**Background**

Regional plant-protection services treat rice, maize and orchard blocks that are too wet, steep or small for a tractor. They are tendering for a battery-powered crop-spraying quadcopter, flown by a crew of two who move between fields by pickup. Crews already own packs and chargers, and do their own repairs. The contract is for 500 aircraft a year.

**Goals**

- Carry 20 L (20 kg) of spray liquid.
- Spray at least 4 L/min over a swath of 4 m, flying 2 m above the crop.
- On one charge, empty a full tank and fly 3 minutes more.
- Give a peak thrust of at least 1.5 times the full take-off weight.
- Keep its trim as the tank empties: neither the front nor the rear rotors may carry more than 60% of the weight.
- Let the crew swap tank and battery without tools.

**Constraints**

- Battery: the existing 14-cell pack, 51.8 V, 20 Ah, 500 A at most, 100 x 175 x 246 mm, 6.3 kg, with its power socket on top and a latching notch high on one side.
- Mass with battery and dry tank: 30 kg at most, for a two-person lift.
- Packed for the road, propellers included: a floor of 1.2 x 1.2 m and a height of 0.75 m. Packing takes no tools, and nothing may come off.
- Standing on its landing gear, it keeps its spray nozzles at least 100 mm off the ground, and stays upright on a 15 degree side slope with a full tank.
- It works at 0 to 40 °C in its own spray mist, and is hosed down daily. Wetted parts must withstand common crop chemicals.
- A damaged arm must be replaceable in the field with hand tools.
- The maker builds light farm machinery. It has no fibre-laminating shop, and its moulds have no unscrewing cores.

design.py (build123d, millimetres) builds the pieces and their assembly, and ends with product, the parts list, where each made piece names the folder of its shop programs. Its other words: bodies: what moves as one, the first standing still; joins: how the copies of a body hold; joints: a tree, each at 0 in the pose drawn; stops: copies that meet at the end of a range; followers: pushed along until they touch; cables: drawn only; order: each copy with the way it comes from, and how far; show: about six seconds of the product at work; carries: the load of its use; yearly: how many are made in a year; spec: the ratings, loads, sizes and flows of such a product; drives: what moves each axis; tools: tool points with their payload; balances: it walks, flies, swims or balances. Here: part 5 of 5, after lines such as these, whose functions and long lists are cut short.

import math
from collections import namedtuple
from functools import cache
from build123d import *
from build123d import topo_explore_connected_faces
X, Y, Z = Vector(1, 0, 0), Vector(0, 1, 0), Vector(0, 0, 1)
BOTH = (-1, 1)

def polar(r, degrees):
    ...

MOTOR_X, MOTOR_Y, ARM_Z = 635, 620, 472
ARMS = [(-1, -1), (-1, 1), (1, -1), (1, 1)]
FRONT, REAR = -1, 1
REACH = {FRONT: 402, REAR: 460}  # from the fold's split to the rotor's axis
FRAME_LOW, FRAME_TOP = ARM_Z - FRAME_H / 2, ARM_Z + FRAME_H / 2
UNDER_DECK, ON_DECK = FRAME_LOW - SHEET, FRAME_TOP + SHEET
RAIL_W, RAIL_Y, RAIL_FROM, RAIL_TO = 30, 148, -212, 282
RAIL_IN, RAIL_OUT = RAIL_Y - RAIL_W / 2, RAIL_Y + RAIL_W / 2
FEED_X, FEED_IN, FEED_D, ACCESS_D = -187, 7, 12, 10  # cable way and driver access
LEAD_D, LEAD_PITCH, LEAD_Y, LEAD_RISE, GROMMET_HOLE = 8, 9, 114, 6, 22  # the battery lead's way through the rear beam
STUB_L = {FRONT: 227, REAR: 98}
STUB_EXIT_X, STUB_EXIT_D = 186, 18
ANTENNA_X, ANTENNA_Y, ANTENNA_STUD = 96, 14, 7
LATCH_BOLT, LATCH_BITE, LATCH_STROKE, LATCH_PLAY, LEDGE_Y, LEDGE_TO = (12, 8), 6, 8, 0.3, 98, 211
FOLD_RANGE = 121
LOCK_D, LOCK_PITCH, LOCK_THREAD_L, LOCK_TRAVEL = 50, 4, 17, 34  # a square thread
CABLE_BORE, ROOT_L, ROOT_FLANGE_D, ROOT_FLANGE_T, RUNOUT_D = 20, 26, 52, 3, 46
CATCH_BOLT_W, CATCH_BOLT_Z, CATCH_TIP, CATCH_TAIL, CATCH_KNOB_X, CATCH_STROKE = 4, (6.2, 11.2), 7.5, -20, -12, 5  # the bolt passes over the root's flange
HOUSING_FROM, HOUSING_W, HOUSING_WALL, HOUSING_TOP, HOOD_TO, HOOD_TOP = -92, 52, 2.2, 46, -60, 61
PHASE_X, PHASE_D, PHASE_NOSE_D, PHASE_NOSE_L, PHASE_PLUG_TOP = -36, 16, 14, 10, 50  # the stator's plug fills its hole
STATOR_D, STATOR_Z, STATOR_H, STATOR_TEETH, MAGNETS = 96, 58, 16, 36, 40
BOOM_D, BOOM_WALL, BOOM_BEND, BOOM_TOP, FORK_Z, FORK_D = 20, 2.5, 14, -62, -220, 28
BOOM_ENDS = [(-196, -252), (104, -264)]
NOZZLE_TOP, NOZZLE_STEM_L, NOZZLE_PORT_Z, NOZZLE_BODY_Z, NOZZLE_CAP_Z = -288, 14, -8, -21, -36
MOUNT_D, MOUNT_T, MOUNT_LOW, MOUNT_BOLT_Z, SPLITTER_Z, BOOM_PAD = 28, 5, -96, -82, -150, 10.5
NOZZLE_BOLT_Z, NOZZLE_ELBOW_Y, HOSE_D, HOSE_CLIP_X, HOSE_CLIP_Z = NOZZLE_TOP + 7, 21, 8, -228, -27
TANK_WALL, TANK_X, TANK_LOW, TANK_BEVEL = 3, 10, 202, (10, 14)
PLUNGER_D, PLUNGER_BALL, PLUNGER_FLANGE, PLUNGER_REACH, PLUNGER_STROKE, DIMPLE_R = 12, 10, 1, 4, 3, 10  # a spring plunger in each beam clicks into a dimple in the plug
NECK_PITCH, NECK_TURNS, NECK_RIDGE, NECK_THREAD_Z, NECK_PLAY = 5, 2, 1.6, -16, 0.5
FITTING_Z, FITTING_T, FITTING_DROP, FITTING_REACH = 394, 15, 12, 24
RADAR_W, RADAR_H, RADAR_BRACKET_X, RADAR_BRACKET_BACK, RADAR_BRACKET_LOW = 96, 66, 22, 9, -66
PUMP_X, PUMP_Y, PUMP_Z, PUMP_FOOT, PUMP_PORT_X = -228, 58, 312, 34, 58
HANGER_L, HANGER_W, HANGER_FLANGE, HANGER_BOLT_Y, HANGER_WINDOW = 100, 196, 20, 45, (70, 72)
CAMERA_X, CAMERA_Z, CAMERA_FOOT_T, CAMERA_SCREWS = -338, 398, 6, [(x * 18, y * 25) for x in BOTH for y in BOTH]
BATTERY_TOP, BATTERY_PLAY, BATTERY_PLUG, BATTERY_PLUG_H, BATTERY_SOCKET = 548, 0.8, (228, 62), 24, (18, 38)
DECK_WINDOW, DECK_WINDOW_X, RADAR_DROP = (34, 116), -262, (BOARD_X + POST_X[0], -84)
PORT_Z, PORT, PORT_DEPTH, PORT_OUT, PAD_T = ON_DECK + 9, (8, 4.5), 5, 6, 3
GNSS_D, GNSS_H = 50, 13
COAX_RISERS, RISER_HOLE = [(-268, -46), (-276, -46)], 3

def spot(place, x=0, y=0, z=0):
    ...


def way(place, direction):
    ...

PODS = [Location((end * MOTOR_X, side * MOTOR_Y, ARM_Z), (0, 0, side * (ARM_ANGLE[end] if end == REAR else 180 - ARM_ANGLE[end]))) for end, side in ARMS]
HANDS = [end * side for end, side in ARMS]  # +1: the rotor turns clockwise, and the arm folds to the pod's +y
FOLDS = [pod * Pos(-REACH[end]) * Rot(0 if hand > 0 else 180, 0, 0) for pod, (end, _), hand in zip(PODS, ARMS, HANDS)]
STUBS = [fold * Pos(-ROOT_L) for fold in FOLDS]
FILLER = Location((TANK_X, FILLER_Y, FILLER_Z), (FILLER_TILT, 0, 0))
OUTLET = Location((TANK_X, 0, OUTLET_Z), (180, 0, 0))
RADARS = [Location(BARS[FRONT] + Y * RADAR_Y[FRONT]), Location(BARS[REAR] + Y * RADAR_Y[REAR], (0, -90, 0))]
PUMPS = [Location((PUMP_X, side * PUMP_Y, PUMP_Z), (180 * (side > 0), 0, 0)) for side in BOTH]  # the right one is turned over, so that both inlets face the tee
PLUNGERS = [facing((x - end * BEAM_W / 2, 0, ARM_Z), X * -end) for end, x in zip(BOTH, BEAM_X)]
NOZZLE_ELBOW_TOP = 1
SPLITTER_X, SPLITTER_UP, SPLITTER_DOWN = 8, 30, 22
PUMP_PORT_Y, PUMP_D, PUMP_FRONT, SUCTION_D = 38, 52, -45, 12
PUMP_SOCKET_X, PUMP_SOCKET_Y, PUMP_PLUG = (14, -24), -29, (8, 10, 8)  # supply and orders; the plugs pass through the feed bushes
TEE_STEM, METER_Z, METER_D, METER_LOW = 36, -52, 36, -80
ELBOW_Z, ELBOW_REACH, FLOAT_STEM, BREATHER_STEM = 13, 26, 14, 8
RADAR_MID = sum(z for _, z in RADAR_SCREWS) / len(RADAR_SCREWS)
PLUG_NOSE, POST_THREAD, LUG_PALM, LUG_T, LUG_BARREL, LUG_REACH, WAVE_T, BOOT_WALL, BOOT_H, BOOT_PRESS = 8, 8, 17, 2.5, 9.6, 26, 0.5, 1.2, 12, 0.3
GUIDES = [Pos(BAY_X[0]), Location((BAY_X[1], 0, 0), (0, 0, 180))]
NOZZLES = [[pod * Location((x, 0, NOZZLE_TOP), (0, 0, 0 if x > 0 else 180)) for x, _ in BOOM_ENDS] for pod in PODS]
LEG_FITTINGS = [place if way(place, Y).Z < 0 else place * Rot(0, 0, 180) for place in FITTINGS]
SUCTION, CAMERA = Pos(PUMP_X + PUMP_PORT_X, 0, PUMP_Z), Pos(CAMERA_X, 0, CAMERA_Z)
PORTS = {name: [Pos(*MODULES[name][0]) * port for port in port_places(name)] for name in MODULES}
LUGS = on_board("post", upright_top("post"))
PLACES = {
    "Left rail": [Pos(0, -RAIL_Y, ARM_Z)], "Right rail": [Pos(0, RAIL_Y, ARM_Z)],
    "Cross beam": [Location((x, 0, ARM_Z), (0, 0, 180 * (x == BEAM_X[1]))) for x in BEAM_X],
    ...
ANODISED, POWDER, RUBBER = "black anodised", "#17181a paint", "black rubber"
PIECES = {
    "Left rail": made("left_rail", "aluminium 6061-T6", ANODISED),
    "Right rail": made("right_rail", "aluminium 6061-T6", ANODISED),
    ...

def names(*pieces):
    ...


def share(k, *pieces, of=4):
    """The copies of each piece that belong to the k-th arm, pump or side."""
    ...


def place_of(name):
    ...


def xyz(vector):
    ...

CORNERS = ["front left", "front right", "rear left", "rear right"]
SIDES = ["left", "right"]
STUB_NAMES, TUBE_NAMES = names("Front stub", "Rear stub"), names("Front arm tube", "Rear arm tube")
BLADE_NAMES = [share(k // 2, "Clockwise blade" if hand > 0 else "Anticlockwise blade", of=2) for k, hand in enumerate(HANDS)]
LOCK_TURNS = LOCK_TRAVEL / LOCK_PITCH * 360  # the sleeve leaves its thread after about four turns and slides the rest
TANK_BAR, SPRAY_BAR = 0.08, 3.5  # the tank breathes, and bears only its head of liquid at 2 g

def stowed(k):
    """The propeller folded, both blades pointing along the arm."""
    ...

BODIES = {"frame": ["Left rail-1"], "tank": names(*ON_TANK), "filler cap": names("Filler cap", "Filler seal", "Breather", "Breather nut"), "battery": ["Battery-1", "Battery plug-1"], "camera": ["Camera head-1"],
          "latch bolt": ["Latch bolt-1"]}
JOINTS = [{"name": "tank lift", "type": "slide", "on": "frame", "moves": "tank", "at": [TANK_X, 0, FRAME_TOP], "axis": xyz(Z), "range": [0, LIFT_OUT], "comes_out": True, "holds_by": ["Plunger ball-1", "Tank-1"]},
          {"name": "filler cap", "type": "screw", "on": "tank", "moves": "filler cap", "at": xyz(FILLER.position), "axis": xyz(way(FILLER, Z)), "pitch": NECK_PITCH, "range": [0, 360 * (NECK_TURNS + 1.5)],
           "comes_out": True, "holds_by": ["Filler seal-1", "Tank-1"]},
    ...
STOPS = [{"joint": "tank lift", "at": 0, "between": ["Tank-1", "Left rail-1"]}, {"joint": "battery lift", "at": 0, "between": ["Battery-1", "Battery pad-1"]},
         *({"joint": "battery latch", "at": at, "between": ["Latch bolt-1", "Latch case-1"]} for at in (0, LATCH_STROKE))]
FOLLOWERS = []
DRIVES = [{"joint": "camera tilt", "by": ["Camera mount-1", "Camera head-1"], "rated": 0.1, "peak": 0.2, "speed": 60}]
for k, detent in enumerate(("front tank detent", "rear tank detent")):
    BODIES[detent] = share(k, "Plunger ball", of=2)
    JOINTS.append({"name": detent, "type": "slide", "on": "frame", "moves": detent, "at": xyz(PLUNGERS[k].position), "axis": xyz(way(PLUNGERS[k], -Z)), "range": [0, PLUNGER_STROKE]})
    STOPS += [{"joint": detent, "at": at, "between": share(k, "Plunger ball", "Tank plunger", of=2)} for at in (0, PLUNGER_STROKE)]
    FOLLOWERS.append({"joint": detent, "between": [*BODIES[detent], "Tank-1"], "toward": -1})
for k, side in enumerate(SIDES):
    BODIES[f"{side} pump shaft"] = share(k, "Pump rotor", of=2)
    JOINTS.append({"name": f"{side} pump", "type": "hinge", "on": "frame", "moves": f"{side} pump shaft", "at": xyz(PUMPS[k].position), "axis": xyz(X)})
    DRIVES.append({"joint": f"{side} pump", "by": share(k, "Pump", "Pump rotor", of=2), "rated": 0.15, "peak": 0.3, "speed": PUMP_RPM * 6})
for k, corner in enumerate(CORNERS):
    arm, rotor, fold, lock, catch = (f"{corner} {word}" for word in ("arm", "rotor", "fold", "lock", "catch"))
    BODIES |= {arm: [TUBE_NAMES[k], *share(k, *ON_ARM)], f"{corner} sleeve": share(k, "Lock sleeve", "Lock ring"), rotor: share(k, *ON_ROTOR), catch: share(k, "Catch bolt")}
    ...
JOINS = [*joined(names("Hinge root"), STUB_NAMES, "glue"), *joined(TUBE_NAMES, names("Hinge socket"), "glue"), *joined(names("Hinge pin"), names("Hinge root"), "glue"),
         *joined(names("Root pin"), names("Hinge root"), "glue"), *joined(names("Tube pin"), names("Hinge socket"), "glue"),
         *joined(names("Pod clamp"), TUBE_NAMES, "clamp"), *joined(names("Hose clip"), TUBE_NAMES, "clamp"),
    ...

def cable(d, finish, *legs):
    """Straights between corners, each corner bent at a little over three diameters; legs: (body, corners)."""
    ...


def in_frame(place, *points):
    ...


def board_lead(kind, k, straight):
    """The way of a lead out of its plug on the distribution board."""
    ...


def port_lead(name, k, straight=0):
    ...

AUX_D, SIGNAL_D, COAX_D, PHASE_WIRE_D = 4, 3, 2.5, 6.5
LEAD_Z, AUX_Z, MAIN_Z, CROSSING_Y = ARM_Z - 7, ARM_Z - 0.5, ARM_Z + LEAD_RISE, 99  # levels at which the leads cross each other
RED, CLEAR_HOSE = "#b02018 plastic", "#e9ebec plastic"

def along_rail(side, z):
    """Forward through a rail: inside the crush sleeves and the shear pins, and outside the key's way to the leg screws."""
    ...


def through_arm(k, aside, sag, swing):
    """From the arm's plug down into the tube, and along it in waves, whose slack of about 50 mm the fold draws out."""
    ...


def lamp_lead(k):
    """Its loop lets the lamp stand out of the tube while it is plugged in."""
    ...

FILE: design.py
def arm_cables(k):
    (end, side), hand, pod, fold, arm = ARMS[k], HANDS[k], PODS[k], FOLDS[k], f"{CORNERS[k]} arm"
    inner_end, rail_y = -ROOT_L - STUB_L[end], side * RAIL_Y
    if end == FRONT:
        turn = spot(fold, -ROOT_L - STUB_EXIT_X + 14, 1.5)
        plug = board_lead("motor", k, 7)
        lead = [turn, (RAIL_FROM - 4, rail_y, ARM_Z), (RAIL_FROM + 30, rail_y, LEAD_Z), *along_rail(side, LEAD_Z)[::-1], (RAIL_TO + 15, rail_y, LEAD_Z), (plug[0].X, side * 82, LEAD_Z), *plug[::-1]]
        port = port_lead("controller", 0 if side < 0 else 3)
        signal = [spot(fold, inner_end - 14, -6), (port[1].X, port[1].Y + side * 22, ARM_Z), (port[1].X, port[1].Y, ARM_Z), *port[::-1]]
    else:
        turn = spot(fold, inner_end + 12, 1.5)
        plug, small = board_lead("motor", k, 7), board_lead("signal", k - 1, 8)
        lead = [(turn.X - 2, turn.Y, LEAD_Z), (plug[0].X, side * 82, LEAD_Z), *plug[::-1]]
        high = ARM_Z + 14
        signal = [spot(fold, inner_end + 12) + Z * 14, spot(fold, inner_end - 20) + Z * 14, (small[0].X, side * 106, high), *small[::-1]]
    fitting = max(in_frame(LEG_FITTINGS[k], *((x * FITTING_REACH, FITTING_DROP) for x in BOTH)), key=lambda port: port.X * end)
    split_x, hose_y = -REACH[end], -hand * (BOOM_D + FITTING_T) / 2
    cables = [cable(LEAD_D, RUBBER, through_arm(k, 1.5, -14, 36), ("frame", [*in_frame(fold, (-40, 1.5), (-66, 1.5)), *lead])),
              cable(SIGNAL_D, RUBBER, through_arm(k, -6, -2, 17.5), ("frame", [*in_frame(fold, (-40, -6), (-68, -6)), *signal])),
              cable(COAX_D, RUBBER, lamp_lead(k)),
              *(cable(PHASE_WIRE_D, RED, (arm, in_frame(pod, (PHASE_X + x, y, PHASE_PLUG_TOP), (PHASE_X + x, y, STATOR_Z - 4.5)))) for x, y in (polar(3.8, angle) for angle in (60, 180, 300))),
              cable(HOSE_D, CLEAR_HOSE, ("frame", [fitting, fitting + X * end * 34, spot(pod, split_x - 56, hand * 24, -52)]),
                    (arm, in_frame(pod, (split_x + 50, hand * 17, -48), (HOSE_CLIP_X - 50, 0, HOSE_CLIP_Z), (-100, 0, HOSE_CLIP_Z),
                                   (0, hose_y, SPLITTER_Z + SPLITTER_UP + 14), (0, hose_y, SPLITTER_Z + SPLITTER_UP))))]
    for x, z in BOOM_ENDS:
        start, elbow_y = math.copysign(SPLITTER_X, x), -hand * NOZZLE_ELBOW_Y
        cables.append(cable(HOSE_D, CLEAR_HOSE, (arm, in_frame(pod, (start, hose_y, SPLITTER_Z - SPLITTER_DOWN), (start, hose_y, FORK_Z + 4), (x, elbow_y, z), (x, elbow_y, NOZZLE_TOP + NOZZLE_ELBOW_TOP)))))
    return cables


def through_rail(k, side, plug):
    """From its plug on the board, over the motor leads and forward through the rail to the feed hole."""
    x, across, z, feed = RAIL_TO + 14 + 4.5 * k, side * (CROSSING_Y + 4.5 * k), AUX_Z + 4.5 * k, side * (RAIL_Y - FEED_IN)
    return [*plug, (plug[0].X, across, AUX_Z), (x, across, AUX_Z), (x, side * (RAIL_IN - 5), AUX_Z), (x, side * RAIL_Y, z), *along_rail(side, z), (FEED_X, feed, z)]


def side_cables(side):
    k = side > 0
    supply, feed = through_rail(0, side, board_lead("aux", k, 6)), through_rail(1, side, board_lead("aux", 2, 6) if k else board_lead("signal", 0, 6))
    power_plug, order_plug = (in_frame(place_of(name), (0, 0, PUMP_PLUG[1] + reach), (0, 0, PUMP_PLUG[1])) for name, reach in zip(share(k, "Pump plug", of=2), (17, 13)))
    front, rear = (sorted(in_frame(place, *((x * FITTING_REACH, FITTING_DROP) for x in BOTH)), key=lambda port: port.X) for place in LEG_FITTINGS[k::2])
    branch = in_frame(LEG_FITTINGS[k], (0, FITTING_DROP + FITTING_REACH + 14), (0, FITTING_DROP + FITTING_REACH))
    outlet, order = spot(PUMPS[k], PUMP_PORT_X, -PUMP_PORT_Y), port_lead("hub", 4 * k)
    far = port_lead("power", 1, 1)[0] if k else port_lead("controller", 4, 1)[0]
    whip, (rise_x, rise_y) = PLACES["Antenna"][k].position, COAX_RISERS[k]
    aerial = port_lead("radio", 1 + k, PORTS["radio"][1].position.X - PORT_OUT - rise_x)
    return [cable(AUX_D, RED, ("frame", [*supply, (FEED_X, supply[-1][1], PUMP_Z + 80), *power_plug])),
            cable(AUX_D, RED if k else RUBBER, ("frame", [*feed, (FEED_X, feed[-1][1], PORT_Z), far])),
            cable(SIGNAL_D, RUBBER, ("frame", [*order, (order[1].X, order[1].Y, PUMP_Z + 66), order_plug[0] + Z * 66, *order_plug])),
            cable(COAX_D, RUBBER, ("frame", [whip + Z * ANTENNA_STUD, whip + Z * 16, spot(STUBS[k], -ANTENNA_X - 30, -8) - Z * 8, spot(STUBS[k], -STUB_L[FRONT] - 12, -8) - Z * 8,
                                             (rise_x + 28 * k, rise_y + side * 22, ARM_Z - 8), (rise_x, rise_y, ARM_Z - 8), (rise_x, rise_y, PORT_Z), *aerial[::-1]])),
            cable(HOSE_D, CLEAR_HOSE, ("frame", [outlet, (outlet.X + 4, side * 150, outlet.Z), (branch[0].X, branch[0].Y, outlet.Z + 18), branch[1]])),
            cable(HOSE_D, CLEAR_HOSE, ("frame", [front[1], rear[0]]))]


def battery_lead(k):
    x, y = BATTERY_PLUG[0] + (0.5 - k) * LEAD_PITCH, LEAD_Y + (k - 0.5) * LEAD_PITCH
    top, plug_y, lug = BATTERY_TOP + BATTERY_PLUG_H, BATTERY_PLUG[1] - 5 + 8 * k, in_frame(LUGS[k], (0, LUG_REACH + 26, LUG_BARREL / 2), (0, LUG_REACH, LUG_BARREL / 2))
    return cable(LEAD_D, RUBBER, ("battery", [(x, plug_y, top), (x, plug_y, top + 36)]),
                 ("frame", [(x, y, top + 36), (x, y, MAIN_Z), (RAIL_TO + 12 + 8 * k, y, MAIN_Z), (lug[0].X, 82, MAIN_Z + 5), *lug]))


def sensor_cables():
    def down(k, z):
        port = port_lead("hub", k)
        return [*port, (port[1].X, port[1].Y, z)]

    def behind_pumps(k):
        y = down(k, 0)[1].Y
        return [*down(k, UNDER_DECK - 44), (PUMP_X + HANGER_L / 2 - 12, 2.4 * y, UNDER_DECK - 44), (-137, 2.4 * y, UNDER_DECK - 44)]

    camera, front_radar = port_lead("hub", 5), port_lead("hub", 6)
    gnss, compass_port = spot(PLACES["Satellite receiver"][0], GNSS_D / 2, 0, 5), port_lead("controller", 2, 14)
    float_stem, drop = spot(PLACES["Float switch"][0], z=FLOAT_STEM), board_lead("signal", 3, 0)[0]
    radar_top, radar_tail = in_frame(RADARS[0], (-33, 0, 40), (-33, 0, RADAR_MID + RADAR_H / 2)), in_frame(RADARS[1], (-33, 0, RADAR_MID - RADAR_H / 2 - 24), (-33, 0, RADAR_MID - RADAR_H / 2))
    runs = [[port_lead("controller", 6, 1)[0], port_lead("power", 0, 1)[0]], [port_lead("controller", 5, 1)[0], port_lead("radio", 0, 1)[0]], [port_lead("controller", 1, 1)[0], port_lead("hub", 2, 1)[0]],
            [*compass_port, gnss + X * 12, gnss],
            [*camera, (camera[1].X, camera[1].Y, CAMERA_Z + 28), *in_frame(CAMERA, (0, -50, 28), (0, -30, 28))],
            [*front_radar, (front_radar[1].X, front_radar[1].Y, PUMP_Z), *radar_top],
            [drop, (*RADAR_DROP, drop.Z), (*RADAR_DROP, UNDER_DECK - 30), radar_tail[0] + Z * 40, *radar_tail],
            [*behind_pumps(1), (-137, 0, PUMP_Z + 40), *in_frame(SUCTION, (33, 0, METER_Z), (14, 0, METER_Z))]]
    return [*(cable(SIGNAL_D, RUBBER, ("frame", points)) for points in runs),
            cable(SIGNAL_D, RUBBER, ("frame", [*behind_pumps(3), (-137, 29, float_stem.Z - 20)]), ("tank", [float_stem - Z * 20, float_stem]))]


TANK_PORT = spot(PLACES["Outlet elbow"][0], -ELBOW_REACH, 0, ELBOW_Z)

# Supply and wiring
#   Pack, 51.8 V (58.8 full), 500 A at most; it gives 123 A in loaded hover and 327 A at most: battery plug (400 A peak), two 16 mm2 silicone leads, the board's 350 A posts.
#     The pack's own protection guards this rail against a short. Pulling the plug cuts every drive; the handset's guarded stop button acts through the flight controller's safety processor, and there is no brake.
#   Motors, 51.8 V, 30 A each in hover (2,900 rpm, 4.4 N m, 115 N) and 59 A peak (3,600 rpm, 7.0 N m, 178 N), the speed at which each controller stops. It also limits its supply to 81 A, which gives the peak
#     of 10 N m up to 3,400 rpm. Sockets J3 to J6, a pair of 10 AWG ETFE wires in braid through stub, fold and tube, the arm's plug, the speed controller, the stator's plug
#     and three 10 mm2 phase wires. An arm's harness is threaded from the frame outward, its round plug first.
#     The front pair runs through the rails. Commutation is sensorless, so there are no encoders. Each controller feeds its arm's lamp with 12 V, 0.1 A.
#   Motor signals: the front controllers straight to the flight controller; the rear ones to J11 and J12, and on through J10 and the harness in the left rail.
#   Pumps, 51.8 V, 1.2 A each, fused at 5 A: sockets J7 and J8 and a lead through each rail; their drivers are built in and take their orders from the spray hub.
#   Power module, 51.8 V, 0.8 A, fused at 5 A: J9 and a lead through the right rail. It gives 5 V, 3 A and 12 V, 2 A to the flight controller, which passes them on with the data to
#     the radio (the antennas' two pigtails), the satellite receiver, the terrain radar (harness, J13) and the spray hub.
#   Spray hub, 12 V and 5 V: camera with lamps and tilt servo, obstacle radar, flowmeter, float switch.
# Liquid: strainer, elbow, 12 mm hose, flowmeter, tee, two pumps; from each an 8 mm hose to its leg's tee, two arms, two splitters and four nozzles at 0.6 L/min each at 3 bar, 4.7 L/min in all.
CABLES = [*(battery_lead(k) for k in (0, 1)), *(run for k in range(4) for run in arm_cables(k)), *(run for side in BOTH for run in side_cables(side)), *sensor_cables(),
          cable(SUCTION_D, CLEAR_HOSE, ("frame", [spot(SUCTION, z=METER_LOW), (SUCTION.position.X, 0, TANK_PORT.Z)]), ("tank", [TANK_PORT - X * 30, TANK_PORT]))]


# ---------------------------------------------------------------- order of assembly

def put(copies, direction=Z, travel=60, **more):
    return [{"put": copies, "from": xyz(direction), "travel": travel, **more}]


def fit(copies, travel=12, along=Z):
    """Copies that go in along an axis of their own; those that point the same way share a step."""
    steps = {}
    for name in copies:
        steps.setdefault(tuple(round(value, 3) + 0 for value in way(place_of(name), along)), []).append(name)
    return [step for together in steps.values() for step in put(together, way(place_of(together[0]), along), travel)]


def screwed_on(copies, place, along, lead, travel):
    return [{**put(copies, way(place, along), travel)[0], "lead": lead, "at": xyz(place.position)}]


def group(name, first, *steps):
    return [{"group": name, "steps": [{"put": first}, *(step for more in steps for step in more)]}]


def built(name, direction, travel, first, *steps):
    return [*group(name, first, *steps), *put([f"@{name}"], direction, travel)]


def bolted(bolts, nuts, travel):
    return [*fit(bolts, travel), *fit(nuts)]


def landing_gear():
    steps = [{"put": names("Left skid", "Right skid")}, *({"put": share(k, "Foot sleeve", of=2), "along": skid_name} for k, skid_name in enumerate(names("Left skid", "Right skid"))),
             *put(["Front crossbar-1"], -X), *put(["Rear crossbar-1"], X), *fit(names("Tee half"), 30), *fit(names("Tee mate"), 30), *fit(names("Leg socket"), 40)]
    for k, bracket in enumerate(RADARS):
        steps += built(f"radar {k + 1}", way(bracket, Z), 90, share(k, "Radar bracket", of=2), put(share(k, "Radar", of=2), way(bracket, -X), 20), fit(share(k, "Radar screw", of=2)))
    return steps + bolted(names("Leg bolt", "Bar bolt"), names("Leg nut", "Bar nut"), 45)


def centre_frame():
    def plunger(k):
        return put(share(k, "Tank plunger", "Plunger ball", of=2), way(PLUNGERS[k], Z), 25) if k < len(PLUNGERS) else []

    steps = [*built("front deck", Z, 60, ["Front lower deck-1"], put(names("Hanger bolt", "Camera nut"), Z, 15)),
             *built("rear deck", Z, 60, ["Rear lower deck-1"], put(names("Board standoff", "Cover nut") + names("Exit bush")[2:], -Z, 10)), *put(names("Left rail", "Right rail")),
             *built("front beam", Z, 60, ["Cross beam-1"], plunger(0)), *put(names("End beam"))]
    for k in (0, 1):
        steps += built(f"battery bay {k + 1}", Z, 240, [f"Cross beam-{k + 2}"], fit(names("Grommet") * k, 6), plunger(k + 1), put(share(k, "Battery guide", of=2), way(GUIDES[k], X), 20),
                       bolted(share(k, "Guide bolt", of=2), share(k, "Guide nut", of=2), 12))
    for k, fold in enumerate(FOLDS):
        steps += built(f"{CORNERS[k]} stub", Z, 60, [STUB_NAMES[k]], built(f"{CORNERS[k]} root", way(fold, X), 40, share(k, "Hinge root"), fit(share(k, "Hinge bush"), 65)),
                       fit(share(k, "Root pin")), fit(share(k, "Root screw")), fit(names("Exit bush")[:2][k:k + 1], 5))
    return [*steps, *fit(share(0, "Stub screw", of=2)), *fit(names("Crush sleeve"), 42), *built("tray", Z, 240, ["Battery tray-1"], put(["Battery pad-1"], Z, 5)),
            *bolted(names("Tray bolt"), names("Tray nut"), 12),
            *put(["Front upper deck-1"]), *built("hatch deck", Z, 60, ["Rear upper deck-1"], put(names("Latch nut"), -Z, 5)), *fit(names("Deck bolt"), 55), *fit(names("Shear pin"), 50),
            *(step for name in names("Deck nut") for step in fit([name])), *fit(share(1, "Stub screw", of=2)), *fit(names("Leg screw"), 60), *fit(names("Feed bush"), 6)]


def equipment():
    """All of it goes into the closed frame, and so comes out again for service."""
    return [*built("board", Z, 60, ["Distribution board-1"], put(names("Motor socket", "Aux socket", "Signal socket", "Terminal post", "Fuse holder"), Z, 20)), *fit(names("Board screw"), 50),
            *put(names("Cover gasket", "Socket gasket")), *put(["Board cover-1"]), *fit(names("Cover screw"), 50),
            *fit(names("Motor plug", "Aux plug", "Signal plug"), 30), *fit(names("Cable lug"), 30), *fit(names("Lug washer")), *fit(names("Lug screw")), *fit(names("Lug boot"), 30),
            *group("pumps", ["Suction tee-1"], *(put(share(k, "Pump", "Pump rotor", of=2), Y * side, 20) for k, side in enumerate(BOTH)), put(["Flowmeter-1"], -Z, 20),
                   put(["Pump hanger-1"], Z, 20), fit(names("Pump screw"))), {"put": ["@pumps"], "path": [[0, 0, -14], [-300, 0, 0]]},
            *fit(names("Hanger nut")), *fit(names("Pump plug")), *put(names("Camera mount", "Camera head"), -Z, 30), *fit(names("Camera screw")),
            *put(names("Latch case", "Latch bolt"), Z, 30), *fit(names("Latch screw")), *put(["Deck mat-1"]),
            *put(names("Foam pad", "Power module", "Radio receiver", "Spray hub")), *put(names("Flight controller", "Satellite receiver")), *fit(names("Module plug", "Antenna plug"), 6),
            *put(names("Antenna"), -Z, 10), *fit(names("Hose tee", "Hose union"), 20), *fit(names("Fitting screw"), 20)]


def arm_steps(k):
    def the(*pieces):
        return share(k, *pieces)

    out, aside, corner = way(PODS[k], X), way(PODS[k], Y), CORNERS[k]
    bearings = [share(2 * k + n, "Bearing outer ring", "Bearing inner ring", of=8) for n in (0, 1)]
    nuts, bolts = the("Boom nut"), the("Boom bolt")
    return [*built(f"{corner} socket", out, 20, the("Hinge socket"), *(fit([disc], 5) for disc in the("Fold spring"))), *put(the("Hinge pin"), Z, 40),
            *group(f"{corner} sleeve", the("Lock sleeve"), put(the("Lock ring"), out, 12)), *screwed_on([f"@{corner} sleeve"], FOLDS[k], X, LOCK_PITCH, 120),
            *put(the("Catch case", "Catch bolt"), Z, 30), *fit(the("Mouth screw")),
            *put([TUBE_NAMES[k]], out, 75), *fit(the("Tube pin")), *fit(the("Stop screw")),
            {"put": the("Hose clip"), "in_place": "tied"}, *put(the("Pod clamp"), out, 110), *fit(the("Clamp screw"), 16), *fit(the("Pod screw")),
            *built(f"{corner} pod", Z, 40, the("Motor base"), put(bearings[0], -Z, 12), put(the("Bearing spacer"), Z, 25), put(the("Preload spring"), Z, 12), put(bearings[1], Z, 12),
                   put(the("Phase bush"), Z, 30), put(the("Stator"), Z, 30), built(f"{corner} bell", Z, 50, the("Rotor cover"), put(the("Magnet ring"), -Z, 10), put(the("Motor shaft"), Z, 55)),
                   put(the("Shaft washer"), -Z, 5), fit(the("Shaft screw")), put(the("Controller housing"), -Z, 30), fit(the("Motor screw"), 30),
                   built(f"{corner} controller", -Z, 40, the("Housing floor"), put(the("Speed controller"), Z, 10)), fit(the("Hood screw"))),
            *({"put": [plug], "path": [[0, 0, -22], xyz(out * 50)]} for plug in the("Arm plug", "Lamp plug")),  # through the tube's open end
            *fit(the("Housing screw"), 50), *put(the("Arm lamp"), out, 25), *fit(the("Lamp screw"), 16), *put(the("Boom mount"), -Z, 20), *fit(the("Mount sleeve")), *fit(the("Mount screw")),
            *built(f"{corner} boom", -Z, 40, the("Boom half"), put(the("Boom mate"), -aside, 20), put(the("Left nozzle", "Right nozzle"), -Z, 20), put(the("Nozzle cap"), -Z, 15),
                   put(the("Hose splitter"), aside * -HANDS[k], 20), bolted([bolts[1], *the("Splitter bolt", "Nozzle bolt")], nuts[1:], 42)),
            *bolted(bolts[:1], nuts[:1], 38)]


def propeller(k):
    washers = share(k, "Blade washer")
    return [*built(f"{CORNERS[k]} propeller", Z, 30, share(k, "Propeller hub"), put(share(k, "Blade bush"), Z, 20), put(share(k, "Blade spring"), Z, 20), put(washers[::2], Z, 20),
                   *(built(name.lower(), Z, 20, [eyelet], put([name], Z, 20)) for name, eyelet in zip(BLADE_NAMES[k], share(k, "Blade eyelet"))),  # moulded over its eyelet
                   put(washers[1::2], Z, 20), put(share(k, "Hub plate"), Z, 20), fit(share(k, "Blade bolt"), 25)), *fit(share(k, "Hub screw"), 25)]


def tank_steps():
    fill = way(FILLER, Z)
    balls = {name: xyz(way(place_of(name), -Z) * PLUNGER_STROKE) for name in names("Plunger ball")}
    return group("tank", ["Tank-1"], put(names("Tank foot"), -Z, 20),
                 group("outlet", ["Outlet cap-1"], put(["Outlet seal-1"], Z, 24), put(["Float washer-1"], Z, 24), put(["Float switch-1"], Z, 36), put(["Float nut-1"], -Z, 15),
                       put(["Elbow washer-1"], -Z, 5), put(["Outlet elbow-1"], -Z, 20), put(["Outlet strainer-1"], Z, 30)),
                 screwed_on(["@outlet"], OUTLET, Z, NECK_PITCH, 60), put(["Filler strainer-1"], fill, 55),
                 group("filler", ["Filler cap-1"], put(["Filler seal-1"], -fill, 24), put(["Breather-1"], fill, 10), put(["Breather nut-1"], -fill, 24)),
                 screwed_on(["@filler"], FILLER, Z, NECK_PITCH, 24)) + put(["@tank"], Z, 480, aside=balls)


ORDER = [*landing_gear(), *centre_frame(), *equipment(), *(step for k in range(4) for step in arm_steps(k)), *put(names("Front canopy", "Rear canopy"), Z, 160), *fit(names("Canopy screw")),
         *tank_steps(), *put(["Battery-1"], Z, 280, aside={"Latch bolt-1": xyz(Y * LATCH_STROKE)}), *put(["Battery plug-1"], Z, 20), *(step for k in range(4) for step in propeller(k))]


def spraying(turns):
    return {**{f"{corner} rotor": -hand * 360 * turns for corner, hand in zip(CORNERS, HANDS)}, **{f"{side} pump": 360 * turns for side in SIDES}}


def at_rest(k, turns):
    return {**stowed(k), f"{CORNERS[k]} rotor": stowed(k)[f"{CORNERS[k]} rotor"] - HANDS[k] * 360 * turns}


SHOW = [{"move": {**spraying(3), "camera tilt": 80}, "seconds": 1.5, "steady": True}, {"move": {**spraying(6), "camera tilt": 0}, "seconds": 1.5, "steady": True},
        {"move": {**{joint: value for k in range(4) for joint, value in at_rest(k, 6).items()}, **{f"{corner} catch": CATCH_STROKE for corner in CORNERS}}, "seconds": 0.5},
        {"move": {f"{corner} lock": LOCK_TURNS for corner in CORNERS}, "seconds": 0.7},
        {"move": {f"{corner} fold": FOLD_RANGE for corner in CORNERS[2:]}, "seconds": 1.1}, {"move": {f"{corner} fold": FOLD_RANGE for corner in CORNERS[:2]}, "seconds": 1.1}]

product = {
    "name": "Agricultural sprayer quadcopter, 20 L",
    "yearly": 500,
    "pieces": PIECES, "bodies": BODIES, "joins": JOINS, "joints": JOINTS, "stops": STOPS, "followers": FOLLOWERS, "drives": DRIVES, "cables": CABLES, "order": ORDER, "show": SHOW,
    "balances": True,
    "tools": [{"on": "Tank-1", "at": [TANK_X, 0, FRAME_LOW], "payload_kg": 20}],
    "carries": [{"on": ["Tank-1"], "newtons": 200}],
    "spec": {"grams": 24000, "volts": 51.8,  # 17.7 kg empty, and the 6.3 kg battery
             "loads": [*({"on": f"Motor base-{k + 1}", "newtons": 220, "way": xyz(Z), "at": xyz(spot(pod, z=HOUSING_TOP))} for k, pod in enumerate(PODS)),  # a rotor's thrust at 4,000 rpm, over the 178 N that it gives in flight
                       {"in": "Tank-1", "bar": TANK_BAR}],
             "flows": [{"of": "water", "bar": TANK_BAR, "in": xyz(spot(FILLER, z=-10)), "out": xyz(TANK_PORT + X * 3), "bore": 8},
                       *({"of": "water", "bar": SPRAY_BAR, "in": xyz(spot(pump, PUMP_PORT_X, 3 - PUMP_PORT_Y)), "out": xyz(spot(nozzles[0], z=NOZZLE_CAP_Z - 22)), "bore": 1}
                         for pump, nozzles in zip(PUMPS, NOZZLES))]},
}
